Hello,

We build data-centre switches and want our own 100G PSM4 optical transceiver: a hot-pluggable QSFP28 module that links two switches over up to 500 m of single-mode fibre, four 25G lanes each way at 1310 nm. We expect to need 100,000 a year. The works cost should stay below 90 dollars, with no more than 6 of that for the housing and latch parts.

It must fit the cages we already use. The body is 18.35 x 8.5 mm. The cage's stop meets a face 4.2 mm behind the module's tip, and its two spring flaps hold shoulders 29.6 mm before that face. The card edge is 16.4 x 1.0 mm, with 38 contacts at 0.8 mm, and ends 2.5 mm past the stop face. A sprung heat sink rides on one flat face. The fibre comes in a female, angle-polished MPO-12 plug, whose spring pushes with up to 12 N.

Our ports are packed tightly. Outside the cage the module may be 19 mm wide, as the standard allows, and at rest may stand 25 mm forward, 4 mm above the heat-sink face and 2 mm beyond the opposite face. It should weigh less than 50 g.

Technicians swap modules from the aisle with the switch running, using one hand and no tool. They always unplug the fibre first. Unlatching should take less than 15 N from a finger, although the flaps resist with up to 10 N, and the latch must reset by itself. Connector and cage then hold the module with up to 30 N. A latched module must survive a 125 N pull on its body.

Each port supplies 3.3 V and 3.5 W at most. The case runs from 0 to 70 °C. A full switch has to pass its radio emission test, and the module's circuit ground must stay separate from its case.

Regards,
Switch hardware purchasing

---

**What the cage and the technician ask for**

The cage fixes the body, so the freedom lies inside it and in the short nose. Four loads matter: 125 N on the latched body, 30 N when the module is drawn out, 10 N from the flaps during release, and 12 N from the fibre plug. Up to 3.5 W must leave through a metal case that may already be at 70 °C.

I measure x back from the nose, y from the centreline and z from the heat-sink face. The tip is then at x = 72, the stop face at 67.8 and the latch shoulders at 38.2.

**Where to split the shell**

A joint at half height, z = 4.25, would give two similar halves. It would also cut through the seat of the fibre ferrule, whose collar spans z = 3.2 to 6.2, and two castings would share its position. I put the joint at z = 3. The cover becomes a deep trough that locates port, board, slide and springs, and the base closes it.

Machined halves would not fit 6 dollars for housing and latch. Die-cast aluminium would be lighter, but it wants thicker walls than the 0.65 mm left under the label recess. Hot-chamber zinc fills that, and the 50 g limit allows its weight. Both halves are tumbled and nickel plated for a conducting joint. The casting asks for draft, cored screw holes, tapered studs, and side recesses that slides in the die can form.

**Holding 125 N without loading the release parts**

The flaps bear on shoulders cast in the shell, so a pull on the body bypasses the release slide. A flap resting on the slide's arm overlaps the shoulder by about 0.45 mm. If the cover's two lands, each 1.6 mm high, take everything, the pressure is 125 / (2 x 1.6 x 0.45) = 87 MPa, against a yield of about 200 MPa for zinc.

**A release that fits in front of the cage**

A pull strap must reach past the fibre plug to be useful. The nose already uses 19 of the 25 mm allowed, and the rest gives no finger hold. A folding bail fits: at rest its grip lies over the heat-sink side of the nose, and it swings forward across the empty port.

The bail's short ends are cams on a wall of the shell. That wall is 1.4 mm behind the pivot at rest, and the cam reaches 2.8 mm at 90 degrees, so the slide moves forward 1.4 mm. Ramps on its arms then bring the flaps flush with the body. The ramp's flat crest needs 1.2 mm of travel to reach the shoulder. The cam's rounded heel reaches 2.94 mm at about 70 degrees, so the bail passes centre and stays open.

Two springs of 0.3 mm wire, 1.3 mm mean diameter and 17 coils have a rate of 81,500 x 0.3⁴ / (8 x 1.3³ x 17) = 2.2 N/mm each. Fitted 1.5 mm short, they return the slide with 6.6 N once the bail is folded back past centre. At the start of release the bail turns about the cam's heel, 2.2 mm beyond the pivot, and the finger needs about (6.6 + 10) x 2.2 / (6.5 + 2.2) = 4.2 N before friction.

Slide and bail are half-hard stainless strip, 0.4 and 0.5 mm thick, from progressive dies. Shoulder rivets join them, and the PA6 grip is moulded on the bail. The slide stops after 1.7 mm, and from there a pull on the bail draws the shell out.

**Bringing eight fibres to the optics**

A moulded receptacle funnels and keys the plug and holds it with two arms. Its rear wall centres a bought MT ferrule with two guide pins. The cover backs the ferrule's collar through a thin pin keeper, so the plug's 12 N goes into metal.

The arms are 0.87 mm thick near the root and thin to 0.56 mm behind their hooks, so I choose unfilled flame-retardant PA6, which fills them. Lifting a hook by its 0.4 mm depth strains the root by about 1.5 x 0.87 x 0.4 / 8.6² = 0.7%. The price is a plastic that swells as it takes up moisture; the ferrule's 0.06 mm of play in it must be checked on damp parts.

The fibres run 22.7 mm to the optics with a bow of 0.55 mm. That stores π² x 0.55² / (4 x 22.7) = 0.033 mm, while zinc grows 22.7 x 27e-6 x 50 = 0.031 mm between 20 and 70 °C. The margin is small, so the bow has to be set when the board is glued.

**Cooling lasers without heating the board**

Lasers mounted on the board would send heat through laminate. For a 1.0 x 0.8 mm submount, straight down, that is 0.08 W x 1 mm / (0.3 W/mK x 0.8 mm²), over 300 K. Copper vias would help, but the bonds would still climb the submount's full height.

Instead the board has a window, closed from behind by a plated copper carrier. Lasers and detector stand on the carrier with their bond surfaces 0.2 to 0.35 mm above the board's, so the bonds stay short. Copper-tungsten would match the ceramic submounts better, but the cost aim favours stamped copper. Over a 1 mm submount the mismatch is about 1 x 12e-6 x 50 = 0.0006 mm.

The carrier's 0.82 W crosses a 0.4 mm gap to the cover through a 5 x 7 mm pad of 6 W/mK: 0.82 x 0.4 / (0.006 x 35) gives 1.6 K. The two retimers face the base, which is solid there. The hotter one loses 1.5 W across 1.25 mm of pad, a rise of 1.5 x 1.25 / (0.006 x 25) = 12.5 K.

**Keeping noise in and the grounds apart**

Two conductive silicone beads close the long joints, and a conductive frame closes the port round the ferrule. Four screws draw the halves together. The board is glued on ledges of the cover with at least 0.08 mm to its side walls. Epoxy round the rear screw posts takes the plug-in load. The thermal pads and the optics lid insulate.

**Bought parts and other processes**

Chips, lasers, detector, lenses, isolators, fibre arrays, ferrule, pins and screws are bought. The board is routed and reflowed. Receptacle and lid are injection moulded, seam beads compression moulded, keeper and carrier blanked. Pads, port gasket and label are cut with steel-rule dies.

**Order of assembly**

1. Solder the board, glue on the carrier, fix dies and bond their wires, fix fibre arrays and isolators, align the lenses with the lasers lit, and glue on the lid.
2. Fit pins, keeper, gasket and receptacle to the ferrule.
3. Lay the carrier's pad in the open cover, then port and board together, and glue the board.
4. Rivet the bail to the slide, pass the slide tilted along the cover, swing it home, bend in its stop tabs and lay in the springs.
5. Tuck the base, with its pad and beads, under the grip. Swing it shut, drive the screws, calibrate and test the module, and apply the label.

**Check against the brief**

One change called for below is not yet in the model: it still has the present cam, without the bail's new stop. The card's contacts, the 1.8 V converter and the controller are missing from it too.

- Cage, card and plug interfaces: met at nominal size for the body, 18.35 x 8.5 mm, the stop face, 4.2 mm from the tip, the shoulders, 29.6 mm before it, and the card edge, 16.4 x 1.0 mm. The 38 contacts at 0.8 mm have yet to be drawn, and the plug's fit tried.
- Width outside the cage: to be tested. It is 18.95 mm at nominal size; only 0.05 mm is spare, which the bail's bends and the rivet heads can use up, so their tolerances must be added up first.
- Forward of the cage: met, 20 mm of 25.
- Above the heat-sink face: met, 3.4 mm of 4 at rest. Beyond the opposite face: met, 1.5 mm of 2.
- Mass: met, 43 g of 50.
- 125 N pull: 87 MPa at the shoulders; to be tested with a cage.
- Release below 15 N: about 4 N before friction, and more with the cam that self-reset needs; to be tested. The finger hold is only about 2 mm high.
- Self-reset: missed. The bail stays open, as a handle for the pull, until a finger folds it back past centre; only then do the springs return the slide. The fibre plug cannot go in before that. Before production the cam's heel must stand further from the pivot, so that the slide gets its 1.2 mm of travel early in the swing, and the bail must stop there, where the springs can fold it back even against dry friction; heel and angle are still to be worked out. The bail then no longer stays out as a handle, and the stop has to bear the 30 N pull multiplied by the bail's leverage.
- 30 N withdrawal: to be tested. The thin bail bar relies on its moulded grip for stiffness, so the two must be worked out together under this load.
- One hand, no tool, switch running: met by the layout as drawn, with the fibre unplugged first; the new cam and stop still have to prove it.
- 3.5 W: not shown yet. With a transmit retimer of 1.8 W, chips, detector and lasers would take 1.8 + 0.8 + 0.5 + 0.32 = 3.42 W. A converter of 90% efficiency for the receive retimer's core loses 0.8 / 0.9 - 0.8 = 0.09 W, so the total would be 3.51 W before the controller. I therefore specify a transmit retimer of 1.5 W, which may cost more. The total is then 1.5 + 0.8 + 0.5 + 0.32 + 0.09 = 3.21 W, and a controller held to 0.1 W, or 30 mA at 3.3 V, brings it to 3.31 W. The 0.19 W left rests on assumed figures for converter and controller; both must be chosen and the module's draw measured hot.
- 0 to 70 °C case: to be tested, above all the fibres' slack.
- 500 m link and radio emission: to be tested.
- Separate ground: open. Routing can use up the 0.08 mm at the side walls, so the board's copper must be held back there, on the ledges and over the base's posts and rear seats, which stand only 0.1 mm off the board; to be confirmed on each module.
- Cost: not costed. Cast shell, stamped latch and copper carrier serve it, but only quotes can settle the 90 and 6 dollars.
- 100,000 a year: the dies and moulds suit it. For the 400,000 lenses to be aligned, time and stations have to be worked out.

design.py (build123d, millimetres) builds the pieces and their assembly, and ends with product, the parts list, where each made piece names the folder of its shop programs. Its other words: bodies: what moves as one, the first standing still; joins: how the copies of a body hold; joints: a tree, each at 0 in the pose drawn; stops: copies that meet at the end of a range; followers: pushed along until they touch; springs: their two ends; cables: drawn only; order: each copy with the way it comes from, and how far; show: about six seconds of the product at work; stands: false if it is held, hung or bolted down; mounted: what a wall, door or bench holds; set: formed after fitting; part_of: the larger machine; limbs: a latch, tab or flap that bends as part of its piece; yearly: how many are made in a year; spec: the ratings, loads, sizes and flows of such a product; turn: leaves its place by turning; tools: tool points with their payload. Part 1 of 2:

FILE: design.py
"""x runs from the port to the card edge."""
from math import pi, radians, tan
from build123d import *

# QSFP module (SFF-8661); heights count from the heat-sink face
SIDE, HEIGHT, TIP = 18.35 / 2, 8.5, 72
STOP_X, STOP_HALF, STOP_DEPTH = TIP - 4.2, 5.5, 1.5  # recess for the cage's stop
SHOULDER = STOP_X - 29.6
CARD_EDGE, CARD_HALF, CARD_T, CARD_Z, CARD_BEVEL = STOP_X + 2.5, 8.2, 1, 5.25, 0.3

# Shell
SEAM, FRONT, NOSE_END, REAR, EDGE_R = 3, 0.15, 19.2, 63.7, 0.2
DRAFT, FACE_LEAN, CORNER_R, FLOOR_R = 2, 0.1, 0.5, 0.3
CAM_WALL, MOUTH_SIDE, NOSE_TOP, CHIN, BELLY = 2.8, 8, 9.4, -0.7, -1.3
RIB_X, RIB_END = 7.2, 8.45
STUD_PITCH, STUD_FOOT, STUD_TIP, STUD_ROWS = 2, 1.15, 0.65, 9
STUD_XS = [10.1 + i * STUD_PITCH for i in range(5)]
STUD_FLOOR, STUD_TOP, FIN_FLOOR, FIN_TOP = 8.85, 10, -0.35, -1.6
TONGUE_END, TONGUE_HALF, TONGUE_Z, TONGUE_R = 69.8, 6.85, 7.7, 0.8
LABEL_X, LABEL_END, LABEL_HALF, LABEL_R, LABEL_T, LABEL_RIM, LABEL_SINK = 22.6, 53.7, 8.2, 1.5, 0.1, 0.35, 0.2
SCREW_X, SCREW_Y, SCREW_D, SCREW_PITCH, SCREW_L, SCREW_HEAD, SCREW_RIM, SCREW_Z = 59.25, 7.45, 1.6, 0.35, 8, 2.5, 0.2, 8.4
SCREWS = [(SCREW_X, -SCREW_Y), (SCREW_X, SCREW_Y)]
NOSE_SCREW_X, NOSE_SCREW_Y, NOSE_SCREW_Z, NOSE_SCREW_L, PILOT_D, PILOT_DRAFT = 14.9, 4.75, 0.3, 6, 1.45, 0.75
NOSE_SCREWS = [(NOSE_SCREW_X, -NOSE_SCREW_Y), (NOSE_SCREW_X, NOSE_SCREW_Y)]
FLOOR, ROOF, CHANNEL_X, CHANNEL_HALF, BAY_X, BAY_STEP, BAY_END, BAY_NARROW, BAY_WIDE, BOSS = 1, 7.65, 19.8, 3.7, 28, 53.7, 62.7, 6.55, 8.45, 1.5
LEDGE_Y, POST_X, POST_END, POST_Y, CLAMP_Y, LANE_RELIEF, CARD_SCATTER = 5.85, 36, 38, 5.5, 7, 0.3, 0.1  # seats of the board
BEAD_D, BEAD_SQUEEZE, BEAD_GROOVE, BEAD_X, BEAD_END, BEAD_IN, BEAD_OUT, BEAD_KNEE = 0.7, 0.14, 0.8, 16.5, 53.5, 4.45, 6.85, 25.3

# Latch
PLAY, SLIDE_T, BAIL_T, STROKE = 0.1, 0.4, 0.5, 1.4
TRAVEL, SWING = STROKE + 0.3, 90  # where slide and bail meet their stops
TRACK = SIDE - SLIDE_T - PLAY  # the face that the slide runs on
ARM_LOW, ARM_HIGH, ARM_KNEE, ARM_END, ARM_DIP = 1.9, 7, 30, 37.5, 1
KEEP_X, KEEP_TOP, KEEP_GROOVE = 36, 7.5, (7.5, 8.65)  # a lug on each arm's end runs behind the cover's lip
RAMP_ROOT, RAMP_CREST, RAMP_END, RAMP_Z, RAMP_W, POCKET_Y, POCKET_END = 37.9, 39.2, 40.2, 4.25, 2, 7.7, 40.8
LEAD_OUT, LEAD_DEPTH = 0.4, 0.25  # the shoulders' chamfer sheds a flap that the ramp leaves short of flush
EAR_X, EAR_LOW, EAR_HIGH, BRIDGE_X, BRIDGE_END, BRIDGE_TOP = -0.1, 0.5, 6.2, 2.9, 6.85, 9.95
PIVOT_X, PIVOT_Z = 1.4, 4.3
WINDOW_X, WINDOW_END, WINDOW_H, STOP_TAB_X, STOP_TAB_W, STOP_TAB_Y = 5.7, 8.2, 2.4, 6.4, 1.2, 7.9
STOP_TAB_L = 0.75 * pi * SLIDE_T + SIDE - 2 * SLIDE_T - STOP_TAB_Y  # before it is bent in
SPRING_TAB_X, SPRING_TAB_END, SPRING_TAB_Y = 23.1, 24.4, 6.4
RELIEF_W, RELIEF_Z = 0.5, 2.9  # the notches beside the spring tab reach past its bend
SPRING_D, SPRING_WIRE, SPRING_L, SPRING_FREE, SPRING_COILS, SPRING_Y, SPRING_Z = 1.6, 0.3, 8.5, 10, 17, 7.15, 2.1
CRADLE_HALF, CRADLE_SEAT, CRADLE_RIB, CRADLE_RIB_X, CRADLE_Z = SPRING_D / 2 + 0.07, 0.8, 0.7, 16.6, 1.85
SPRING_X, EAVE = SPRING_TAB_X - SPRING_L, BRIDGE_TOP - 2 * SLIDE_T
HUB = CAM_WALL - PIVOT_X  # the bail's sizes count from its pivot
LEG_FRONT, LEG_BULGE, LEG_REAR, BAR_Z = -1.45, -2.1, 0.35, -6.45
HEEL_R = 0.6  # the cam's heel stands in the notch over the rivet
GRIP_FRONT, GRIP_REAR, GRIP_LOW, GRIP_HIGH, GRIP_HALF, GRIP_STEP = -2.2, 0.95, -7.7, -5.35, 8.7, 7.6
SCALLOP_R, SCALLOP_DEPTH, SCALLOP_TILT = 34, 0.9, 30
RIVET_HEAD, RIVET_HEAD_T, RIVET_D, RIVET_SHOULDER, RIVET_TAIL, UPSET_D = 3.1, 0.25, 1.6, 0.55, 1.2, 1.9

# MPO port (IEC 61754-7) and MT ferrule (IEC 61754-5); their sizes count from the optical axis
AXIS_Z, PORT_W, PORT_H, KEY_W, KEY_H, SLEEVE_W, SLEEVE_H = 4.7, 8.7, 5.1, 3.1, 0.8, 12.8, 8
LINING_X, CLAW_X, CATCH_X, GUIDE_X, ROOT_X, SOCKET_END, MOULD_DRAFT = 0.15, 0.6, 2.1, 5.2, 10.7, 11.9, 0.5
SOCKET_HALF, SOCKET_LOW, SOCKET_HIGH, SOCKET_R, LUG_HALF, LUG_H, FUNNEL_L, FUNNEL_ANGLE = 7.2, -4.75, 3.4, 0.8, 7.85, 3, 1.2, 30
CLAW_IN, CLAW_ARM, CLAW_OUT, CLAW_ROOT, CLAW_H, CLAW_GAP, CLAW_BACK, CLAW_WINDOW = 4.4, 4.8, 5.38, 5.75, 2.6, 0.6, 0.3, 4.05  # the plug's sleeve, 10.85 inside, slides over them
FERRULE_X, FERRULE_L, FERRULE_W, FERRULE_H, COLLAR_L, COLLAR_W, COLLAR_H, POLISH = CATCH_X + 8.3, 8, 6.4, 2.5, 2, 7, 3, 8
FERRULE_END = FERRULE_X + FERRULE_L
PIN_D, PIN_PITCH, PIN_OUT, PIN_NECK, PIN_HEAD, FIBRE_PITCH = 0.7, 4.6, 2.2, 0.45, 0.6, 0.25
KEEPER_T, KEEPER_NOTCH, KEEPER_SLOT, GASKET_T, GASKET_RIM, BULKHEAD_X, BULKHEAD_END, PORT_HALF, FERRULE_FIT = 0.25, 3.2, 0.5, 1.5, 1.5, 13.2, 14.3, 7.4, 0.06

# Board and optics; the optics stand in a window of the board, and their heights count from the carrier that closes it
BOARD_X, BOARD_TONGUE, BOARD_NARROW, BOSS_GAP, NOTCH_CHAMFER, OPENING_X, BOND_EDGE, OPENING_HALF = 21.2, 3.45, 6.35, 0.2, 0.3, 40.8, 46.5, 3.7
CARRIER_X, CARRIER_END, CARRIER_HALF, CARRIER_T, GLUE_GAP = 39.8, 47.1, 4.6, 1, 0.04
RISE = 0.2  # the dies stand proud of the board, so that the fibres clear the window's edge on the thickest one
LID_X, LID_END, LID_HALF, LID_H, LID_WALL, LID_SLIT = 39.7, 48.7, 5.3, 1.8 + RISE, 0.8, 0.45 + RISE
TX_Y, RX_Y, LASER_PITCH, BOND_PITCH, FIBRE_D, FIBRE_BOW = -1.5, 1.9, 0.9, 0.33, 0.125, 0.55
ARRAY_X, ARRAY_H, TX_ARRAY, RX_ARRAY, MIRROR = 41.1, 1.7 + RISE, (2, 3.4), (3.5, 2.4), 42
SUBMOUNT, LENS, ISOLATOR, DETECTOR, CHIP = (1, 0.8, CARD_T + RISE), (0.8, 0.7, 1.5 + RISE), (0.5, 0.7, 0.7), (1.6, 2.8, 1.05 + RISE), (5, 5, 1)
DIE, EMITTER_AT, MONITOR_AT, DIODE_AT, LENS_X, LENS_R, LENS_SAG = (0.3, 0.3, 0.15), -0.35, 0.1, -0.6, 44.53, 0.24, 0.13
BEAM_H, LASER_X, DETECTOR_X = SUBMOUNT[2] + DIE[2], BOND_EDGE - 0.05 - SUBMOUNT[0] / 2, BOND_EDGE - 0.05 - DETECTOR[0] / 2
PAD_BACK, PAD_L, MONITOR_X, SERVICE_PITCH = 0.3, 0.35, 47.55, 0.35  # the board's bond pads
CHIP_X, CHIP_Y, PAD, CARRIER_PAD = 51.8, 2.75, (5, 11, 1.5), (5, 7, 0.5)
LASER_YS = [TX_Y + (i - 1.5) * LASER_PITCH for i in range(4)]
OUTPUT_YS = [RX_Y + (1.5 - i) * 2 * BOND_PITCH for i in range(4)]
SERVICE_XS = [DETECTOR_X + (i - 2) * SERVICE_PITCH for i in range(5)]
BENCH = CARD_Z + CARD_T
LIFT = -(PIVOT_Z + GRIP_LOW)
ON_FLOOR, PARTING = (Align.CENTER, Align.CENTER, Align.MIN), Plane.XY.offset(SEAM)


def span(x0, x1, half, y=0, r=0):
    """The corners of a rectangle from x0 to x1."""
    return [(x0, y - half, r), (x1, y - half, r), (x1, y + half, r), (x0, y + half, r)]


def both_sides(points):
    """A half outline and its mirror image about the sketch's x."""
    return [(x, -y, *r) for x, y, *r in points] + points[::-1]


def both_ends(points):
    """A half outline and its mirror image about the sketch's y."""
    return points + [(-x, y, *r) for x, y, *r in points[::-1]]


def outline(points, mode=Mode.ADD):
    """A polygon in the open sketch; a third number rounds that corner."""
    with BuildSketch() as s:
        Polygon(*[p[:2] for p in points], align=None)
        for x, y, r in (p for p in points if any(p[2:])):
            fillet(s.vertices().sort_by_distance((x, y, 0))[0], r)
    add(s.sketch, mode=mode)


def prism(plane, points, depth, taper=0, mode=Mode.ADD, end_r=0):
    """A boss or pocket in the open part, which narrows by its draft away from the plane."""
    with BuildPart() as p:
        with BuildSketch(plane):
            outline(points)
        extrude(amount=abs(depth), dir=plane.z_dir * depth)
        if taper:
            draft(p.faces() - p.faces().filter_by(plane), plane, taper if depth > 0 else -taper)
        if end_r:
            fillet(p.faces().sort_by(Axis(plane.origin, plane.z_dir * depth))[-1].edges(), end_r)
    add(p.part, mode=mode)


def strip(points, t):
    """The section of a strip t thick along its middle line, bent with an inside radius of t."""
    with BuildSketch() as s:
        with BuildLine():
            FilletPolyline(*points, radius=1.5 * t)
        trace(line_width=t)
    add(s.sketch)


def studs(xs, floor, top):
    """The side view of rows of studs."""
    return [p for x in xs for p in ((x - STUD_FOOT / 2, floor), (x - STUD_TIP / 2, top), (x + STUD_TIP / 2, top), (x + STUD_FOOT / 2, floor))]


def cut_stud_grooves(x, floor, top):
    """Lengthwise grooves part the rows into studs."""
    with BuildSketch(Plane.YZ.offset(x)) as s:
        with GridLocations(STUD_PITCH, 0, STUD_ROWS - 1, 1):
            outline(both_ends([((STUD_PITCH - STUD_FOOT) / 2, floor), ((STUD_PITCH - STUD_TIP) / 2, top)]))
    extrude(s.sketch, amount=NOSE_END - x, dir=(1, 0, 0), mode=Mode.SUBTRACT)


def cut_sides(points, low, high):
    """The same recess in both sides of the open part."""
    for side in (-1, 1):
        prism(Plane.XY.offset(low), [(x, side * y, *r) for x, y, *r in points], high - low, mode=Mode.SUBTRACT)


def cut_latch_tracks():
    """Room for bail and slide; the deep end of each arm's recess is the pocket for the cage's flap."""
    out = SIDE + 1
    cut_sides([(-1, MOUTH_SIDE), (CAM_WALL, MOUTH_SIDE), (CAM_WALL, TRACK), (RIB_X, TRACK), (RIB_X, out), (-1, out)], FIN_TOP, STUD_TOP)
    cut_sides([(RIB_X, TRACK), (ARM_KNEE - TRAVEL, TRACK), (RAMP_ROOT - TRAVEL, POCKET_Y), (SHOULDER, POCKET_Y), (SHOULDER, SIDE - LEAD_DEPTH),
               (SHOULDER + LEAD_OUT, SIDE), (SHOULDER + LEAD_OUT, out), (RIB_X, out)], ARM_LOW - PLAY, ARM_HIGH + PLAY)
    cut_sides([(SHOULDER, POCKET_Y), (POCKET_END, POCKET_Y), (POCKET_END, out), (SHOULDER, out)], SEAM, 2 * RAMP_Z - SEAM)


def seat(x0, x1, half, top):
    """A square seat in the cover's core, with a lead-in from the seam."""
    lead, mouth = 0.3, SEAM + 0.6
    prism(Plane.XZ.offset(-half), [(x0 - lead, SEAM), (x1 + lead, SEAM), (x1, mouth), (x1, top), (x0, top), (x0, mouth)], 2 * half)


def pilots(points, depth):
    """Core pins from the seam, for screws that form their own thread."""
    with BuildSketch(PARTING) as s:
        with Locations(*points):
            Circle(PILOT_D / 2)
    extrude(s.sketch, amount=depth, taper=PILOT_DRAFT)


def cut_screw_seats(plane, points):
    """Countersinks whose screws lie with their tops in the plane."""
    with Locations(plane.offset(-SCREW_RIM)), Locations(*points):
        Cylinder(SCREW_HEAD / 2 + PLAY / 2, 2, align=ON_FLOOR, mode=Mode.SUBTRACT)
        CounterSinkHole(SCREW_D / 2 + 0.1, SCREW_HEAD / 2, counter_sink_angle=90)


def bead_path(side=1, longer=0):
    """The seam gasket runs from the nose screw, inside the spring, to the rear screw."""
    return [(x, side * y) for x, y in ((BEAD_X - longer, BEAD_IN), (BEAD_KNEE, BEAD_IN), (BEAD_KNEE + BEAD_OUT - BEAD_IN, BEAD_OUT), (BEAD_END + longer, BEAD_OUT))]


def cover_pockets():
    """The inside of the cover."""
    r, boss_y, collar_x = CORNER_R, SCREW_Y - BOSS, FERRULE_END - COLLAR_L
    bay = [(BAY_X, BAY_NARROW, r), (BAY_STEP, BAY_NARROW, r), (BAY_STEP, BAY_WIDE, r), (SCREW_X - BOSS, BAY_WIDE, r), (SCREW_X - BOSS, boss_y, r),
           (SCREW_X + BOSS, boss_y, r), (SCREW_X + BOSS, BAY_WIDE, r), (REAR + 1, BAY_WIDE)]
    with BuildPart() as p:
        for points, top in [
            (span(-1, RIB_X, PORT_HALF), AXIS_Z + SLEEVE_H / 2),  # plug's sleeve
            (span(-1, BULKHEAD_X, PORT_HALF), AXIS_Z + SOCKET_HIGH + PLAY / 2),  # receptacle and gasket
            (span(SOCKET_END, FERRULE_END, FERRULE_W / 2 + 0.2), AXIS_Z + FERRULE_H / 2 + PLAY),  # ferrule
            (span(FERRULE_END - 1, CHANNEL_X + 1, PIN_PITCH / 2 + 0.55), AXIS_Z + 1),  # fibres and pin heads
            (both_sides(bay), BENCH),  # board
            (both_sides([(CHANNEL_X, CHANNEL_HALF, r), (BAY_X, CHANNEL_HALF), (BAY_X, LEDGE_Y, r), (BAY_END, LEDGE_Y, r)]), ROOF),  # leaves the ledges that the board lies on
            (span(SCREW_X + BOSS + 1, REAR + 1, CLAMP_Y), BENCH + LANE_RELIEF),
            (span(REAR - 0.15, TIP + 10, SIDE + 1), TONGUE_Z),  # host's connector
            *[(span(KEEP_X - TRAVEL - 0.4, ARM_END + 0.4, (KEEP_GROOVE[1] - KEEP_GROOVE[0]) / 2, y=s * sum(KEEP_GROOVE) / 2), KEEP_TOP + 0.15) for s in (-1, 1)],  # the arms' lugs
        ]:
            prism(PARTING, points, top - SEAM, DRAFT, end_r=FLOOR_R if top >= ROOF and top != TONGUE_Z else 0)
        seat(ROOT_X, SOCKET_END + PLAY, LUG_HALF + 0.15, AXIS_Z + LUG_H / 2 + PLAY)  # the gasket holds the receptacle's lugs on its front face
        seat(SOCKET_END, BULKHEAD_X - 0.05, PORT_HALF - 0.05, SEAM + 1)  # leads the gasket in
        seat(collar_x - PLAY / 2, FERRULE_END + KEEPER_T, COLLAR_W / 2 + PLAY, AXIS_Z + COLLAR_H / 2 + PLAY)  # the plug holds the keeper on its rear face
        pilots(NOSE_SCREWS, NOSE_SCREW_Z + NOSE_SCREW_L + 0.6 - SEAM)
    return p.part


def make_cover():
    """The label half: a deep trough that takes port, board, slide and springs before the base closes it."""
    stop_x, slot_end, ease = STOP_TAB_X - TRAVEL, STOP_TAB_X + SLIDE_T + 0.3, SLIDE_T - PLAY
    front, end, inner, outer = SPRING_X - CRADLE_SEAT, SPRING_TAB_X - TRAVEL, SPRING_Y - CRADLE_HALF, SPRING_Y + CRADLE_HALF
    with BuildPart() as p:
        with BuildSketch(Plane.XZ):
            outline([(FRONT, SEAM), (FRONT + FACE_LEAN, NOSE_TOP - 0.15), (FRONT + 0.7, NOSE_TOP), (RIB_X, NOSE_TOP), (RIB_X, STUD_TOP), (RIB_END, STUD_TOP), (RIB_END + 0.25, STUD_FLOOR),
                     *studs(STUD_XS, STUD_FLOOR, STUD_TOP)[:-1], (NOSE_END, HEIGHT), (TONGUE_END, HEIGHT), (TONGUE_END, SEAM)])
        extrude(amount=SIDE, both=True)
        cut_latch_tracks()
        fillet([e for e in p.edges().filter_by(Axis.X) if e.center().Z > HEIGHT - 0.01], EDGE_R)
        cut_stud_grooves(RIB_END + 0.5, STUD_FLOOR, STUD_TOP)
        add(cover_pockets(), mode=Mode.SUBTRACT)
        cut_sides(span(REAR, TIP, 3, y=TONGUE_HALF + 3, r=TONGUE_R), TONGUE_Z - 1, HEIGHT)
        prism(Plane.XY.offset(HEIGHT), span(LABEL_X - LABEL_RIM, LABEL_END + LABEL_RIM, LABEL_HALF + LABEL_RIM, r=LABEL_R + LABEL_RIM), -LABEL_SINK, 20, Mode.SUBTRACT)
        cut_sides([(stop_x - ease, TRACK), (stop_x, TRACK - ease), (stop_x, SOCKET_HALF), (slot_end, SOCKET_HALF), (slot_end, TRACK)], SEAM, PIVOT_Z + 0.9)  # the slide's stops
        for s in (-1, 1):  # the spring's cradle, whose outer wall takes the pull of the slide's tab edge-on
            prism(PARTING, [(x, s * y) for x, y in ((front, inner), (SPRING_X, inner), (SPRING_X, outer), (end, outer), (end, TRACK), (front, TRACK))][::s], CRADLE_Z - SEAM, DRAFT / 2)
            prism(PARTING, span(CRADLE_RIB_X, end, CRADLE_RIB / 2, y=s * (inner - CRADLE_RIB / 2)), CRADLE_Z - SEAM, DRAFT / 2)
        cut_screw_seats(Plane.XY.offset(SCREW_Z), SCREWS)
    return p.part

def base_pockets():
    """The inside of the base; it stays solid under the retimers' pad."""
    r, wide, narrow, inner, front = CORNER_R, POST_Y - 0.1, CHANNEL_HALF - 0.3, SPRING_Y - CRADLE_HALF - PLAY, SPRING_X - CRADLE_SEAT - 0.45
    cradle = [(front, inner), (CRADLE_RIB_X - 0.4, inner), (CRADLE_RIB_X - 0.4, inner - CRADLE_RIB), (SPRING_TAB_END + 0.4, inner - CRADLE_RIB), (SPRING_TAB_END + 0.4, SIDE + 1), (front, SIDE + 1)]
    with BuildPart() as p:
        prism(PARTING, span(-1, SOCKET_END + 0.2, PORT_HALF), AXIS_Z + SOCKET_LOW - 0.03 - SEAM, DRAFT)
        prism(PARTING, span(-1, BULKHEAD_X, FERRULE_W / 2 + GASKET_RIM + 0.7), AXIS_Z - SOCKET_HIGH - PLAY / 2 - SEAM, DRAFT)  # gasket
        prism(PARTING, span(ROOT_X - 1.5, SOCKET_END, 1.5, r=r), AXIS_Z + SOCKET_LOW - 0.25 - SEAM, DRAFT)  # clears the receptacle's gate mark
        for points in (span(BULKHEAD_END + 0.4, FERRULE_END - 0.5, NOSE_SCREW_Y - SCREW_HEAD + 0.4, r=r),  # the rib behind it shuts the keeper in
                       both_sides([(CHANNEL_X, narrow, r), (BAY_X, narrow, r), (BAY_X, wide, r), (CHIP_X - PAD[0] / 2 - 0.5, wide, r)]),
                       span(CHIP_X + PAD[0] / 2 + 0.5, BAY_END - 0.2, wide, r=r)):
            prism(PARTING, points, FLOOR - SEAM, DRAFT, end_r=FLOOR_R)
        for s in (-1, 1):
            prism(PARTING, [(x, s * y) for x, y in cradle][::s], ARM_LOW - PLAY - SEAM, DRAFT)
            prism(PARTING, span(SPRING_X - 0.4, SPRING_TAB_X + 0.4, CRADLE_HALF + 0.05, y=s * SPRING_Y), SPRING_Z - SPRING_D / 2 - PLAY - SEAM, DRAFT)
            with BuildSketch(PARTING):
                strip(bead_path(s, PLAY), BEAD_GROOVE)
            extrude(amount=BEAD_SQUEEZE - BEAD_D)
        pilots(SCREWS, -SEAM)
    return p.part

def make_base():
    """The heat-sink half, screwed to the cover at both ends."""
    under = CARD_Z - CARD_SCATTER  # its seats stand clear of the thickest board, so that the seam always shuts
    with BuildPart() as p:
        with BuildSketch(Plane.XZ):
            outline([(FRONT, SEAM), (FRONT + FACE_LEAN, CHIN), (CAM_WALL - 0.3, CHIN), (CAM_WALL + 0.3, BELLY), (RIB_X, BELLY), (RIB_X, FIN_TOP),
                     (STUD_XS[0] + STUD_TIP / 2, FIN_TOP), (STUD_XS[0] + STUD_FOOT / 2, FIN_TOP + 0.45), *studs(STUD_XS[1:], FIN_FLOOR, FIN_TOP)[1:-1], (NOSE_END, 0),
                     (TIP - FACE_LEAN, 0, CORNER_R), (TIP, SEAM)])
        extrude(amount=SIDE, both=True)
        fillet(p.edges().filter_by(Axis.X).filter_by_position(Axis.Z, -0.01, 0.01), EDGE_R)
        cut_latch_tracks()
        fillet([e for e in p.edges().filter_by(Axis.Y) if abs(e.center().X - RIB_X) < 0.01 and e.center().Z > 0], CORNER_R)
        cut_stud_grooves(STUD_XS[1] + STUD_PITCH / 2, FIN_FLOOR, FIN_TOP)
        cut_sides(span(STUD_XS[2] - STUD_PITCH / 2, STUD_XS[3] + STUD_PITCH / 2, STUD_PITCH, y=2.5 * STUD_PITCH), FIN_TOP, FIN_FLOOR)  # no studs round the nose screws
        add(base_pockets(), mode=Mode.SUBTRACT)
        cut_screw_seats(Plane((0, 0, NOSE_SCREW_Z), (1, 0, 0), (0, 0, -1)), NOSE_SCREWS)
        prism(Plane.XY, span(STOP_X, TIP + 1, STOP_HALF), STOP_DEPTH, DRAFT, Mode.SUBTRACT)
        prism(PARTING, span(BULKHEAD_X, BULKHEAD_END, FERRULE_W / 2 - 0.1), AXIS_Z - FERRULE_H / 2 - PLAY - SEAM, DRAFT)  # ferrule's saddle
        prism(PARTING, span(BAY_END - 0.2, REAR, CARD_HALF), under - SEAM, DRAFT)
        prism(Plane.XY.offset(CARD_Z), span(BAY_END - 1, REAR + 1, CLAMP_Y), -LANE_RELIEF, mode=Mode.SUBTRACT)
        for s in (-1, 1):  # posts under the board, and ledges on which the bail's heels stop
            prism(PARTING, span(POST_X, POST_END, (BOARD_NARROW - POST_Y) / 2, y=s * (BOARD_NARROW + POST_Y) / 2), under - SEAM, DRAFT)
            prism(Plane.XY.offset(EAR_LOW), span(PIVOT_X + LEG_REAR + PLAY, CAM_WALL, (TRACK - MOUTH_SIDE) / 2, y=s * (TRACK + MOUTH_SIDE) / 2), PIVOT_Z - HUB - EAR_LOW)
    return p.part


def make_seam_gasket():
    with BuildPart() as p:
        with BuildLine():
            FilletPolyline(*bead_path(), radius=1.5 * BEAD_GROOVE)
        with BuildSketch(Plane.YZ.offset(BEAD_X)), Locations((BEAD_IN, 0)):
            Circle(BEAD_D / 2)
        sweep()
    return p.part


def slide_side(tab_z):
    """The slide's side, from the bridge's front round to its rear; the spring tab ends at tab_z."""
    r, low, high = 0.18, RAMP_Z - RAMP_W / 2, RAMP_Z + RAMP_W / 2
    return [(BRIDGE_X, EAVE), (BRIDGE_X, EAR_HIGH, 0.4), (EAR_X, EAR_HIGH, 0.6), (EAR_X, EAR_LOW, 0.6), (BRIDGE_END, EAR_LOW, 0.4), (BRIDGE_END, ARM_LOW, r),
            (SPRING_TAB_X - RELIEF_W, ARM_LOW), (SPRING_TAB_X - RELIEF_W, RELIEF_Z, r), (SPRING_TAB_X, RELIEF_Z, r), (SPRING_TAB_X, tab_z),
            (SPRING_TAB_END, tab_z), (SPRING_TAB_END, RELIEF_Z, r), (SPRING_TAB_END + RELIEF_W, RELIEF_Z, r), (SPRING_TAB_END + RELIEF_W, ARM_LOW),
            (ARM_END, ARM_LOW, r), (ARM_END, low, r), (RAMP_END, low, r), (RAMP_END, high, r), (ARM_END, high, r),
            (ARM_END, KEEP_TOP, r), (KEEP_X, KEEP_TOP, r), (KEEP_X, ARM_HIGH, r), (BRIDGE_END, ARM_HIGH, r), (BRIDGE_END, EAVE)]


def slide_window(tab_l):
    """The window round a stop tab, which stands tab_l past the start of its bend."""
    r, tip = 0.25, STOP_TAB_X - SLIDE_T + tab_l
    half = [(tip, STOP_TAB_W / 2), (WINDOW_X, STOP_TAB_W / 2, r), (WINDOW_X, WINDOW_H / 2, r), (WINDOW_END, WINDOW_H / 2, r)]
    return [(x, PIVOT_Z + z, *r) for x, z, *r in both_sides(half)]


def make_release_slide(bent_in=True):
    """A bridge with two arms, whose ramps lift the cage's flaps. It is swung onto the open cover; then its stop tabs are bent in."""
    t, mid = SLIDE_T, SIDE - SLIDE_T / 2
    with BuildPart() as p:
        with BuildSketch(Plane.XY.offset(EAR_LOW)):
            strip([(EAR_X, mid), (ARM_KNEE, mid), (RAMP_ROOT, mid - ARM_DIP), (RAMP_CREST, mid), (RAMP_END, mid)], t)
        extrude(amount=EAVE - EAR_LOW)
        with BuildSketch(Plane.XZ):
            outline(slide_side(ARM_LOW + 2 * t))
            outline(slide_window(0 if bent_in else STOP_TAB_L), Mode.SUBTRACT)
            with Locations((PIVOT_X, PIVOT_Z)):
                Circle(RIVET_D / 2 + PLAY, mode=Mode.SUBTRACT)
        extrude(amount=-SIDE - 1, mode=Mode.INTERSECT)
        if bent_in:
            with BuildSketch(Plane.XY.offset(PIVOT_Z)):
                strip([(WINDOW_X, mid), (STOP_TAB_X + t / 2, mid), (STOP_TAB_X + t / 2, STOP_TAB_Y)], t)
            extrude(amount=STOP_TAB_W / 2, both=True)
        with BuildSketch(Plane.YZ.offset(SPRING_TAB_X)):
            strip([(mid, RELIEF_Z), (mid, ARM_LOW + t / 2), (SPRING_TAB_Y, ARM_LOW + t / 2)], t)
        extrude(amount=SPRING_TAB_END - SPRING_TAB_X, dir=(1, 0, 0))
        with BuildSketch(Plane.YZ.offset(BRIDGE_X)):
            strip([(mid, EAVE - 1), (mid, BRIDGE_TOP - t / 2), (0, BRIDGE_TOP - t / 2)], t)
        extrude(amount=BRIDGE_END - BRIDGE_X, dir=(1, 0, 0))
        mirror(about=Plane.XZ)
    return p.part


LEG = [(LEG_REAR, -1.3, 0.3), (HUB, -0.8, 0.6), (HUB, HUB + STROKE, HEEL_R), (LEG_FRONT, HUB + STROKE, 0.8), (LEG_FRONT, 0.8, 2), (LEG_BULGE, -2.2, 2), (LEG_FRONT, -4.6, 1)]


def make_bail():
    """A stirrup whose legs end in square cams. The springs hold a long flat on the shell at home, and another
    at 90 degrees, past centre, where the latch is open and the heels lie on the base's ledges."""
    mid, bar, top = TRACK - BAIL_T / 2, BAR_Z + BAIL_T / 2, HUB + STROKE
    with BuildPart() as p:
        with BuildSketch(Plane.YZ):
            strip(both_ends([(mid, top), (mid, bar)]), BAIL_T)
        extrude(amount=-LEG_BULGE, both=True)
        with BuildSketch(Plane.XZ):
            outline([(LEG_REAR, BAR_Z), *LEG, (LEG_FRONT, BAR_Z)])
        extrude(amount=SIDE, both=True, mode=Mode.INTERSECT)
        with Locations(*[Location((0, s * (TRACK - BAIL_T), 0), (90 * s, 0, 0)) for s in (-1, 1)]):
            CounterSinkHole(RIVET_TAIL / 2, UPSET_D / 2, BAIL_T, 90)
    return p.part


def make_grip():
    """Moulded round the bail's bar, with a scallop for the finger."""
    with BuildPart() as p:
        with BuildSketch(Plane.YZ.offset(GRIP_FRONT)):
            outline(both_ends([(GRIP_HALF, GRIP_LOW, EDGE_R), (GRIP_HALF, BAR_Z, EDGE_R), (GRIP_STEP, BAR_Z), (GRIP_STEP, GRIP_HIGH, EDGE_R)]))
        extrude(amount=GRIP_REAR - GRIP_FRONT, dir=(1, 0, 0))
        with Locations(Location((GRIP_FRONT + SCALLOP_DEPTH, 0, GRIP_LOW), (0, -SCALLOP_TILT, 0))):
            Cylinder(SCALLOP_R, 8, align=(Align.MAX, Align.CENTER, Align.CENTER), mode=Mode.SUBTRACT)
        add(make_bail(), mode=Mode.SUBTRACT)
    return p.part


def rivet_profile(upset=True):
    """Half the section, from the dimple in the head to the tail, which is upset flush; z = 0 is the shoulder that seats on the bail."""
    head, tail, cone, top = RIVET_HEAD / 2, RIVET_TAIL / 2, UPSET_D / 2, RIVET_SHOULDER + RIVET_HEAD_T
    sink, thin = cone - tail, tail - PLAY / 2
    end = (tail ** 2 * (BAIL_T - sink) + sink * (tail ** 2 + tail * cone + cone ** 2) / 3) / thin ** 2
    foot = [(tail, 0), (tail, sink - BAIL_T), (cone, -BAIL_T), (0, -BAIL_T)] if upset else [(thin, 0), (thin, -end), (0, -end)]
    return [(0, top - 0.06), (0.15, top), (head - 0.1, top), (head, top - 0.1), (head, RIVET_SHOULDER), (RIVET_D / 2, RIVET_SHOULDER), (RIVET_D / 2, 0), *foot]


def make_rivet(upset=True):
    with BuildPart() as p:
        with BuildSketch(Plane.XZ):
            outline(rivet_profile(upset))
        revolve(axis=Axis.Z)
    return p.part


def make_return_spring():
    with BuildPart() as p:
        Cylinder(SPRING_D / 2, SPRING_L, align=ON_FLOOR)
        Hole(SPRING_D / 2 - SPRING_WIRE)
    return p.part


SOCKET = span(-SOCKET_HALF, SOCKET_HALF, (SOCKET_HIGH - SOCKET_LOW) / 2, y=(SOCKET_HIGH + SOCKET_LOW) / 2, r=SOCKET_R)


PORT = both_ends([(KEY_W / 2, -PORT_H / 2 - KEY_H), (KEY_W / 2, -PORT_H / 2), (PORT_W / 2, -PORT_H / 2), (PORT_W / 2, PORT_H / 2)])
CLAW_FACE = [(CATCH_X, CLAW_IN), (CATCH_X + CLAW_BACK, CLAW_ARM), (SOCKET_END, CLAW_ARM + (SOCKET_END - CATCH_X) * tan(radians(MOULD_DRAFT)))]
CLAW = [(CLAW_X, CLAW_OUT - 0.15), (CLAW_X, CLAW_ARM + 0.15), (CATCH_X - 0.6, CLAW_IN), *CLAW_FACE, (SOCKET_END, CLAW_ROOT),
        (GUIDE_X - 0.2, CLAW_ROOT - 0.06), (CATCH_X + 1.8, CLAW_OUT), (CLAW_X + 0.6, CLAW_OUT - 0.03)]
CLAW_CORE = [(CATCH_X, CLAW_WINDOW), *CLAW_FACE, (SOCKET_END, CLAW_WINDOW)]


def claw_pair(points):
    """A plan on both sides of the port, as high as the drafted latch arms."""
    with BuildPart() as p:
        prism(Plane.YZ.offset(SOCKET_END), span(-SOCKET_HALF, SOCKET_HALF, CLAW_H / 2), CLAW_X - SOCKET_END, MOULD_DRAFT)
        with BuildSketch():
            outline(points)
            mirror(about=Plane.XZ)
        extrude(amount=CLAW_H, both=True, mode=Mode.INTERSECT)
    return p.part


def make_mpo_receptacle():
    """Lines the port, funnels and keys the plug, and holds it by two latch arms. Its rear wall centres the ferrule."""
    root, half = Plane.YZ.offset(ROOT_X), SLEEVE_W / 2
    with BuildPart() as p:
        prism(root, SOCKET, LINING_X - ROOT_X, MOULD_DRAFT)
        prism(root, SOCKET, SOCKET_END - ROOT_X)
        prism(root, span(-LUG_HALF, LUG_HALF, LUG_H / 2), SOCKET_END - ROOT_X)
        prism(Plane.YZ.offset(LINING_X), span(-half, half, SLEEVE_H / 2 + 1, y=1, r=0.3), GUIDE_X - LINING_X, MOULD_DRAFT, Mode.SUBTRACT)
        prism(Plane.YZ.offset(LINING_X), span(-half, half, CLAW_H / 2 + CLAW_GAP), ROOT_X - LINING_X, MOULD_DRAFT, Mode.SUBTRACT)
        prism(root, PORT, GUIDE_X - ROOT_X, -MOULD_DRAFT, Mode.SUBTRACT)
        prism(Plane.YZ.offset(GUIDE_X + FUNNEL_L), span(-PORT_W / 2, PORT_W / 2, PORT_H / 2), -FUNNEL_L, -FUNNEL_ANGLE, Mode.SUBTRACT)
        prism(root, span(-(FERRULE_W + FERRULE_FIT) / 2, (FERRULE_W + FERRULE_FIT) / 2, (FERRULE_H + FERRULE_FIT) / 2), SOCKET_END - ROOT_X, mode=Mode.SUBTRACT)
        add(claw_pair(CLAW))
        add(claw_pair(CLAW_CORE), mode=Mode.SUBTRACT)
    return p.part


GASKET = span(-FERRULE_W / 2 - GASKET_RIM, FERRULE_W / 2 + GASKET_RIM, FERRULE_H / 2 + GASKET_RIM, r=SOCKET_R)


def make_emi_gasket():
    """A narrow frame with room to bulge, centred on the optical axis, so that it pushes the receptacle straight."""
    with BuildPart() as p:
        with BuildSketch():
            outline(GASKET)
            Rectangle(FERRULE_W, FERRULE_H, mode=Mode.SUBTRACT)
        extrude(amount=GASKET_T)
    return p.part


def make_mt_ferrule():
    slant = FERRULE_H / 2 * tan(radians(POLISH))
    with BuildPart() as p:
        with BuildSketch(Plane.XZ):
            outline([(-slant, FERRULE_H / 2), (slant, -FERRULE_H / 2), (FERRULE_L, -FERRULE_H / 2), (FERRULE_L, FERRULE_H / 2)])
        extrude(amount=FERRULE_W / 2, both=True)
        with Locations((FERRULE_L - COLLAR_L / 2, 0, 0)):
            Box(COLLAR_L, COLLAR_W, COLLAR_H)
        with Locations(Plane.YZ.offset(FERRULE_L)), GridLocations(PIN_PITCH, 0, 2, 1):
            Hole(PIN_D / 2)
    return p.part


def make_guide_pin():
    r, neck, groove = PIN_D / 2, PIN_NECK / 2, FERRULE_L + KEEPER_T + PLAY / 2
    with BuildPart() as p:
        with BuildSketch():
            outline([(-PIN_OUT, 0), (groove + PIN_HEAD, 0), (groove + PIN_HEAD, r), (groove, r), (groove, neck), (FERRULE_L, neck), (FERRULE_L, r), (0.5 - PIN_OUT, r), (-PIN_OUT, r / 2)])
        revolve(axis=Axis.X)
    return p.part


KEEPER = both_ends([(KEEPER_NOTCH / 2, 0.5, 0.3), (KEEPER_NOTCH / 2, -COLLAR_H / 2), (PIN_PITCH / 2 - KEEPER_SLOT / 2, -COLLAR_H / 2),
                    *[(PIN_PITCH / 2 + s * KEEPER_SLOT / 2, KEEPER_SLOT / 2, 0.2) for s in (-1, 1)], (PIN_PITCH / 2 + KEEPER_SLOT / 2, -COLLAR_H / 2),
                    (COLLAR_W / 2, -COLLAR_H / 2, 0.3), (COLLAR_W / 2, COLLAR_H / 2, 0.3)])


def make_pin_keeper():
    """A fork that hangs in the pins' grooves while the cover lies open side up, and passes the fibres."""
    with BuildPart() as p:
        with BuildSketch():
            outline(KEEPER)
        extrude(amount=KEEPER_T)
    return p.part


NOTCH_X, NOTCH_END, NOTCH_Y = SCREW_X - BOSS - BOSS_GAP, SCREW_X + BOSS + BOSS_GAP, SCREW_Y - BOSS - BOSS_GAP
BOARD_OUTLINE = both_sides([(BOARD_X, BOARD_TONGUE), (BAY_X + 0.5, BOARD_TONGUE, CORNER_R), (BAY_X + 0.5, BOARD_NARROW), (BAY_STEP + 0.6, BOARD_NARROW, CORNER_R), (BAY_STEP + 0.6, CARD_HALF),
                            (NOTCH_X - NOTCH_CHAMFER, CARD_HALF), (NOTCH_X, CARD_HALF - NOTCH_CHAMFER), (NOTCH_X, NOTCH_Y, CORNER_R),
                            (NOTCH_END, NOTCH_Y, CORNER_R), (NOTCH_END, CARD_HALF - NOTCH_CHAMFER), (NOTCH_END + NOTCH_CHAMFER, CARD_HALF), (CARD_EDGE, CARD_HALF)])
OPENING = span(OPENING_X, BOND_EDGE, OPENING_HALF, r=CORNER_R)


def make_circuit_board():
    """Glued on the cover's ledges; epoxy fills its notches round the screw bosses, which take the plug-in load without play.
    Its ground is kept apart from the shell (SFF-8679)."""
    with BuildPart() as p:
        with BuildSketch():
            outline(BOARD_OUTLINE)
            outline(OPENING, Mode.SUBTRACT)
        extrude(amount=CARD_T)
        chamfer(p.edges().filter_by(Axis.Y).group_by(Axis.X)[-1], CARD_BEVEL)
    return p.part


CARRIER, LID = span(CARRIER_X, CARRIER_END, CARRIER_HALF, r=1), span(LID_X, LID_END, LID_HALF, r=1)


def make_optical_carrier():
    """A flat plate behind the board's window. Lasers and detector stand on it, just over their bond pads, and lose their heat through it."""
    with BuildPart() as p:
        with BuildSketch():
            outline(CARRIER)
        extrude(amount=CARRIER_T)
    return p.part

def lid_room():
    with BuildPart() as p:
        prism(Plane.XY, span(LID_X + LID_WALL, LID_END - LID_WALL, LID_HALF - LID_WALL, r=0.4), LID_H - LID_WALL, DRAFT, end_r=FLOOR_R)
        prism(Plane.XY, span(LID_X - 1, OPENING_X, OPENING_HALF - 0.5), LID_SLIT, 2 * DRAFT)
    return p.part


def make_optics_lid():
    """An insulating cap over optics and bond wires. Its soft glue fills the slit and boots the fibres."""
    with BuildPart() as p:
        prism(Plane.XY, LID, LID_H, DRAFT, end_r=FLOOR_R)
        add(lid_room(), mode=Mode.SUBTRACT)
    return p.part


def make_block(size):  # chips, detector, isolators and the transmit fibre array
    with BuildPart() as p:
        Box(*size, align=ON_FLOOR)
    return p.part


def make_laser():
    with BuildPart() as p:
        Box(*SUBMOUNT, align=ON_FLOOR)
        with Locations((EMITTER_AT, 0, SUBMOUNT[2]), (MONITOR_AT, 0, SUBMOUNT[2])):
            Box(*DIE, align=ON_FLOOR)
    return p.part


def make_lens():
    with BuildPart() as p:
        Box(*LENS, align=ON_FLOOR)
        with Locations(Location((LENS[0] / 2 + LENS_SAG - LENS_R, 0, BEAM_H - GLUE_GAP), (0, 90, 0))):
            Sphere(LENS_R, arc_size1=0, align=ON_FLOOR)
    return p.part

def make_receive_array():
    """The bare fibres reach out over the photodiodes, 0.04 above them; their slanted ends turn the light down."""
    (length, width), low, run = RX_ARRAY, BEAM_H - GLUE_GAP - FIBRE_D / 2, 1 / tan(radians(MIRROR))
    tip = DETECTOR_X + DIODE_AT - ARRAY_X + FIBRE_D / 2 * run
    with BuildPart() as p:
        Box(length, width, ARRAY_H, align=(Align.MIN, Align.CENTER, Align.MIN))
        with BuildSketch(Plane.XZ):
            outline([(length, low), (tip, low), (tip - FIBRE_D * run, low + FIBRE_D), (length, low + FIBRE_D)])
        extrude(amount=(3 * FIBRE_PITCH + FIBRE_D) / 2, both=True)
    return p.part


def make_thermal_pad(size=PAD):
    with BuildPart() as p:
        with BuildSketch():
            RectangleRounded(*size[:2], CORNER_R)
        extrude(amount=size[2])
    return p.part


def make_label():
    with BuildPart() as p:
        with BuildSketch():
            outline(span(LABEL_X, LABEL_END, LABEL_HALF, r=LABEL_R))
        extrude(amount=LABEL_T)
    return p.part


def make_screw(length=SCREW_L):
    head, r = SCREW_HEAD / 2, SCREW_D / 2
    with BuildPart() as p:
        with BuildSketch(Plane.XZ):
            outline([(0, 0), (0, -length), (r - 0.15, -length), (r, 0.15 - length), (r, r - head - SCREW_RIM), (head, -SCREW_RIM), (head, 0)])
        revolve(axis=Axis.Z)
        with BuildSketch():  # six-lobe socket T5
            Circle(0.72)
            with PolarLocations(0.75, 6):
                Circle(0.24, mode=Mode.SUBTRACT)
        extrude(amount=-0.55, mode=Mode.SUBTRACT)
    return p.part


def at(x, y, z):
    return (x, y, z + LIFT)


def on_board(x=0, y=0, h=0):
    """A place on the board's chip side, which looks down at the base."""
    return Location(at(x, y, CARD_Z - h), (180, 0, 0))


def on_bench(x, y, h=0):
    """A place on the carrier, in the board's window."""
    return on_board(x, y, h - CARD_T)


if __name__ == "__main__":
    shell, pivot = Location(at(0, 0, 0)), Location(at(PIVOT_X, 0, PIVOT_Z))
    screw, nose_screw, rivet, spring, pin, bead = make_screw(), make_screw(NOSE_SCREW_L), make_rivet(), make_return_spring(), make_guide_pin(), make_seam_gasket()
    laser, lens, isolator = make_laser(), make_lens(), make_block(ISOLATOR)
    assembly = Compound(children=[
        shell * make_cover(),  # Cover-1
        shell * make_base(),  # Base-1
        *[Location(at(x, y, SCREW_Z)) * screw for x, y in SCREWS],  # Screw
        *[Location(at(x, y, NOSE_SCREW_Z), (180, 0, 0)) * nose_screw for x, y in NOSE_SCREWS],  # Nose screw
        *[Location(at(0, 0, SEAM + BEAD_SQUEEZE - BEAD_D / 2), (angle, 0, 0)) * bead for angle in (180, 0)],  # Seam gasket
        Location(at(0, 0, HEIGHT - LABEL_SINK)) * make_label(),  # Label-1
        shell * make_release_slide(),  # Release slide-1
        *[Location(at(SPRING_X, s * SPRING_Y, SPRING_Z), (0, 90, 0)) * spring for s in (-1, 1)],  # Return spring
        pivot * make_bail(),  # Bail-1
        pivot * make_grip(),  # Grip-1
        *[Location(at(PIVOT_X, s * TRACK, PIVOT_Z), (-90 * s, 0, 0)) * rivet for s in (-1, 1)],  # Rivet
        Location(at(0, 0, AXIS_Z)) * make_mpo_receptacle(),  # MPO receptacle-1
        Location(at(SOCKET_END, 0, AXIS_Z), (90, 90, 0)) * make_emi_gasket(),  # EMI gasket-1
        Location(at(FERRULE_X, 0, AXIS_Z)) * make_mt_ferrule(),  # MT ferrule-1
        *[Location(at(FERRULE_X, s * PIN_PITCH / 2, AXIS_Z)) * pin for s in (-1, 1)],  # Guide pin
        Location(at(FERRULE_END, 0, AXIS_Z), (-90, 90, 0)) * make_pin_keeper(),  # Pin keeper-1
        Location(at(0, 0, BENCH), (180, 0, 0)) * make_circuit_board(),  # Circuit board-1
        on_board(CHIP_X, -CHIP_Y) * make_block(CHIP),  # Transmit chip-1
        on_board(CHIP_X, CHIP_Y) * make_block(CHIP),  # Receive chip-1
        Location(at(0, 0, BENCH)) * make_optical_carrier(),  # Optical carrier-1
        on_bench(DETECTOR_X, RX_Y) * make_block(DETECTOR),  # Detector-1
        *[on_bench(LASER_X, y) * laser for y in LASER_YS],  # Laser
        *[on_bench(LENS_X, y, GLUE_GAP) * lens for y in LASER_YS],  # Lens
        *[on_bench(ARRAY_X + TX_ARRAY[0] + ISOLATOR[0] / 2, y, BEAM_H - ISOLATOR[2] / 2) * isolator for y in LASER_YS],  # Isolator
        on_bench(ARRAY_X + TX_ARRAY[0] / 2, TX_Y, GLUE_GAP) * make_block((*TX_ARRAY, ARRAY_H)),  # Transmit array-1
        on_bench(ARRAY_X, RX_Y, GLUE_GAP) * make_receive_array(),  # Receive array-1
        on_board() * make_optics_lid(),  # Optics lid-1
        Location(at(CHIP_X, 0, SEAM)) * make_thermal_pad(),  # Thermal pad-1
        Location(at(BOND_EDGE + 0.3 - CARRIER_PAD[0] / 2, 0, ROOF - CARRIER_PAD[2])) * make_thermal_pad(CARRIER_PAD),  # Carrier pad-1
    ])


def copies(name, n):
    return [f"{name}-{i + 1}" for i in range(n)]


def lead(d, finish, *stations):
    return {"d": d, "finish": finish, "through": [["shell", at(*point), way] for point, way in stations]}


def fibre(position, y):
    """Bend-insensitive fibre, at a radius of 30 or more; its slight bow takes up the shell's growth when hot."""
    start, end = Vector(FERRULE_END, (position - 6.5) * FIBRE_PITCH, AXIS_Z), Vector(ARRAY_X, y, BENCH - BEAM_H)
    middle, run = (start + end) / 2 - Vector(0, 0, FIBRE_BOW), end - start
    return lead(0.2, "clear", (start, X), (middle, [run.X, 1.5 * run.Y, 1.5 * run.Z]), (end, X))


def bond(d, start, end):
    """A low wedge bond from a die's submount to its pad on the board; aluminium, which takes on the board's immersion gold."""
    way = Vector(end[0] - start[0], end[1] - start[1]).normalized()
    return lead(d, "aluminium", ((*start[:2], BENCH - start[2]), [way.X, way.Y, -0.5]), ((*end, CARD_Z), [way.X, way.Y, 0.5]))


def self_forming(length):
    return {"bought": f"thread-forming countersunk micro screw M1.6 x {length}, head 2.5, six-lobe T5", "material": "stainless steel 304", "finish": "stainless steel", "grams": length / 60,
            "threads": [{"male": True, "d": SCREW_D, "pitch": -SCREW_PITCH, "from": [0, 0, -1], "to": [0, 0, -length]}]}


X, Y, UP, DOWN, AHEAD = [1, 0, 0], [0, 1, 0], [0, 0, 1], [0, 0, -1], [-1, 0, 0]
FIBRES = [fibre(i + 1, y) for i, y in enumerate(LASER_YS)] + [fibre(i + 9, RX_Y + (i - 1.5) * FIBRE_PITCH) for i in range(4)]
# The 25G lanes cross the window's edge on low ribbons, 0.075 wide and 0.5 long; monitors, supply and bus on wires
BOND_WIRES = [bond(0.05, (BOND_EDGE - 0.1, y + s * BOND_PITCH / 2, part[2]), (BOND_EDGE + PAD_BACK + 0.06, y + s * BOND_PITCH / 2))
              for part, ys in ((SUBMOUNT, LASER_YS), (DETECTOR, OUTPUT_YS)) for y in ys for s in (-1, 1)]
BOND_WIRES += [bond(0.025, (LASER_X + MONITOR_AT, y - 0.1, BEAM_H), (MONITOR_X, y - LASER_PITCH / 2)) for y in LASER_YS]
BOND_WIRES += [bond(0.025, (x, RX_Y + DETECTOR[1] / 2 - 0.1, DETECTOR[2]), (x, OPENING_HALF + PAD_BACK + PAD_L / 2)) for x in SERVICE_XS]
DIES, ARRAYS = ["Detector-1", *copies("Laser", 4)], ["Transmit array-1", "Receive array-1"]

product = {
    "name": "QSFP28 100G PSM4 optical transceiver",
    "yearly": 100000,
    "pieces": {
        "Cover": {"folder": "cover", "material": "zinc", "finish": "nickel"},
        "Base": {"folder": "base", "material": "zinc", "finish": "nickel"},
        "Screw": self_forming(SCREW_L),
        "Nose screw": self_forming(NOSE_SCREW_L),
        "Seam gasket": {"folder": "seam_gasket", "material": "silicone", "finish": "#7a3b34 rubber"},  # soft, filled with silver-copper
        "Label": {"folder": "label", "material": "PET", "finish": "white plastic"},
        "Release slide": {"folder": "release_slide", "material": "stainless steel 304", "finish": "stainless steel", "set": True},  # half-hard strip
        "Return spring": {"folder": "return_spring", "material": "spring steel", "finish": "nickel"},  # music wire
        "Bail": {"folder": "bail", "material": "stainless steel 304", "finish": "stainless steel"},  # half-hard strip
        "Grip": {"folder": "grip", "material": "PA6", "finish": "#d6d3b8 plastic"},
        "Rivet": {"folder": "rivet", "material": "stainless steel 304", "finish": "stainless steel", "set": True},
        "MPO receptacle": {"folder": "mpo_receptacle", "material": "PA6 V0", "finish": "black plastic"},
        "EMI gasket": {"folder": "emi_gasket", "material": "silicone", "finish": "grey rubber"},  # filled with nickel-graphite
        "MT ferrule": {"bought": "MT ferrule, 12 positions, single-mode, 8 degree polish", "material": "PPS-GF40", "finish": "dark grey plastic", "grams": 0.25},
        "Guide pin": {"bought": "MT guide pin 0.6985, single-mode grade", "material": "stainless steel 420", "finish": "stainless steel", "grams": 0.03},
        "Pin keeper": {"folder": "pin_keeper", "material": "stainless spring steel 301", "finish": "stainless steel"},
        "Circuit board": {"folder": "circuit_board", "material": "FR4", "finish": "green"},
        "Transmit chip": {"bought": "quad 25G retimer and laser driver chip, BGA-64, 3.3 V 1.5 W", "finish": "black plastic", "grams": 0.06},
        "Receive chip": {"bought": "quad 25G retimer chip, BGA-64, core 1.8 V 0.8 W, line inputs and two-wire bus on a 3.3 V supply of their own", "finish": "black plastic", "grams": 0.06},
        "Detector": {"bought": "four PIN photodiodes and their amplifier on a submount, 3.3 V 0.5 W, signal strength of each lane chosen by two-wire bus", "finish": "dark grey plastic", "grams": 0.01},
        "Optical carrier": {"folder": "optical_carrier", "material": "copper", "finish": "nickel"},
        "Laser": {"bought": "DFB laser 1310 nm 25G on submount with monitor diode, 0.08 W", "material": "ceramic", "finish": "gold", "grams": 0.002},
        "Lens": {"bought": "moulded glass aspheric coupling lens, index 1.8, focal length 0.3", "material": "glass", "finish": "clear", "grams": 0.002},
        "Isolator": {"bought": "free-space optical isolator 1310 nm", "material": "glass", "finish": "dark grey plastic", "grams": 0.002},
        "Transmit array": {"bought": "V-groove fibre array, 4 fibres at 0.9", "material": "glass", "finish": "clear", "grams": 0.05},
        "Receive array": {"bought": "V-groove fibre array, 4 protruding fibres at 0.25, 42 degree ends", "material": "glass", "finish": "clear", "grams": 0.05},
        "Optics lid": {"folder": "optics_lid", "material": "PBT-GF30 V0", "finish": "black plastic"},
        "Thermal pad": {"folder": "thermal_pad", "material": "silicone", "finish": "#8fa6c4 rubber"},  # ceramic-filled to 6 W/mK
        "Carrier pad": {"folder": "carrier_pad", "material": "silicone", "finish": "#8fa6c4 rubber"},  # ceramic-filled to 6 W/mK
    },
    "bodies": {"shell": ["Cover-1"], "slide": ["Release slide-1"], "bail": ["Bail-1", "Grip-1", *copies("Rivet", 2)]},
    "joins": [["Label-1", "Cover-1", "glue"], ["Grip-1", "Bail-1", "overmould"], ["Circuit board-1", "Cover-1", "glue"],
              *[[c, "Bail-1", "stake"] for c in copies("Rivet", 2)],
              ["Carrier pad-1", "Cover-1", "glue"], ["Thermal pad-1", "Base-1", "glue"],  # they stick by their own tack
              *[[c, "Base-1", "glue"] for c in copies("Seam gasket", 2)],
              *[[c, "Circuit board-1", "solder"] for c in ("Transmit chip-1", "Receive chip-1")],
              *[[c, "Circuit board-1", "glue"] for c in ("Optical carrier-1", "Optics lid-1")],
              *[[c, "Transmit array-1", "glue"] for c in copies("Isolator", 4)],
              *[[c, "Optical carrier-1", "glue"] for c in DIES + ARRAYS + copies("Lens", 4)]],
    "joints": [{"name": "release", "type": "slide", "on": "shell", "moves": "slide", "at": at(ARM_KNEE / 2, 0, PIVOT_Z), "axis": AHEAD, "range": [0, TRAVEL]},
               {"name": "bail", "type": "hinge", "on": "slide", "moves": "bail", "at": at(PIVOT_X, 0, PIVOT_Z), "axis": [0, 1, 0], "range": [0, SWING]}],
    "limbs": [{"name": name, "of": "MPO receptacle-1", "box": [[CLAW_X - 0.1, y - 0.9, -CLAW_H / 2 - 0.1], [ROOT_X - 0.1, y + 0.9, CLAW_H / 2 + 0.1]],
               "at": [ROOT_X, y, 0], "axis": way, "range": [0, 3]} for name, y, way in (("near claw", -5, UP), ("far claw", 5, DOWN))],
    "followers": [{"joint": "release", "between": ["Bail-1", "Cover-1", "Base-1"], "toward": -1}],
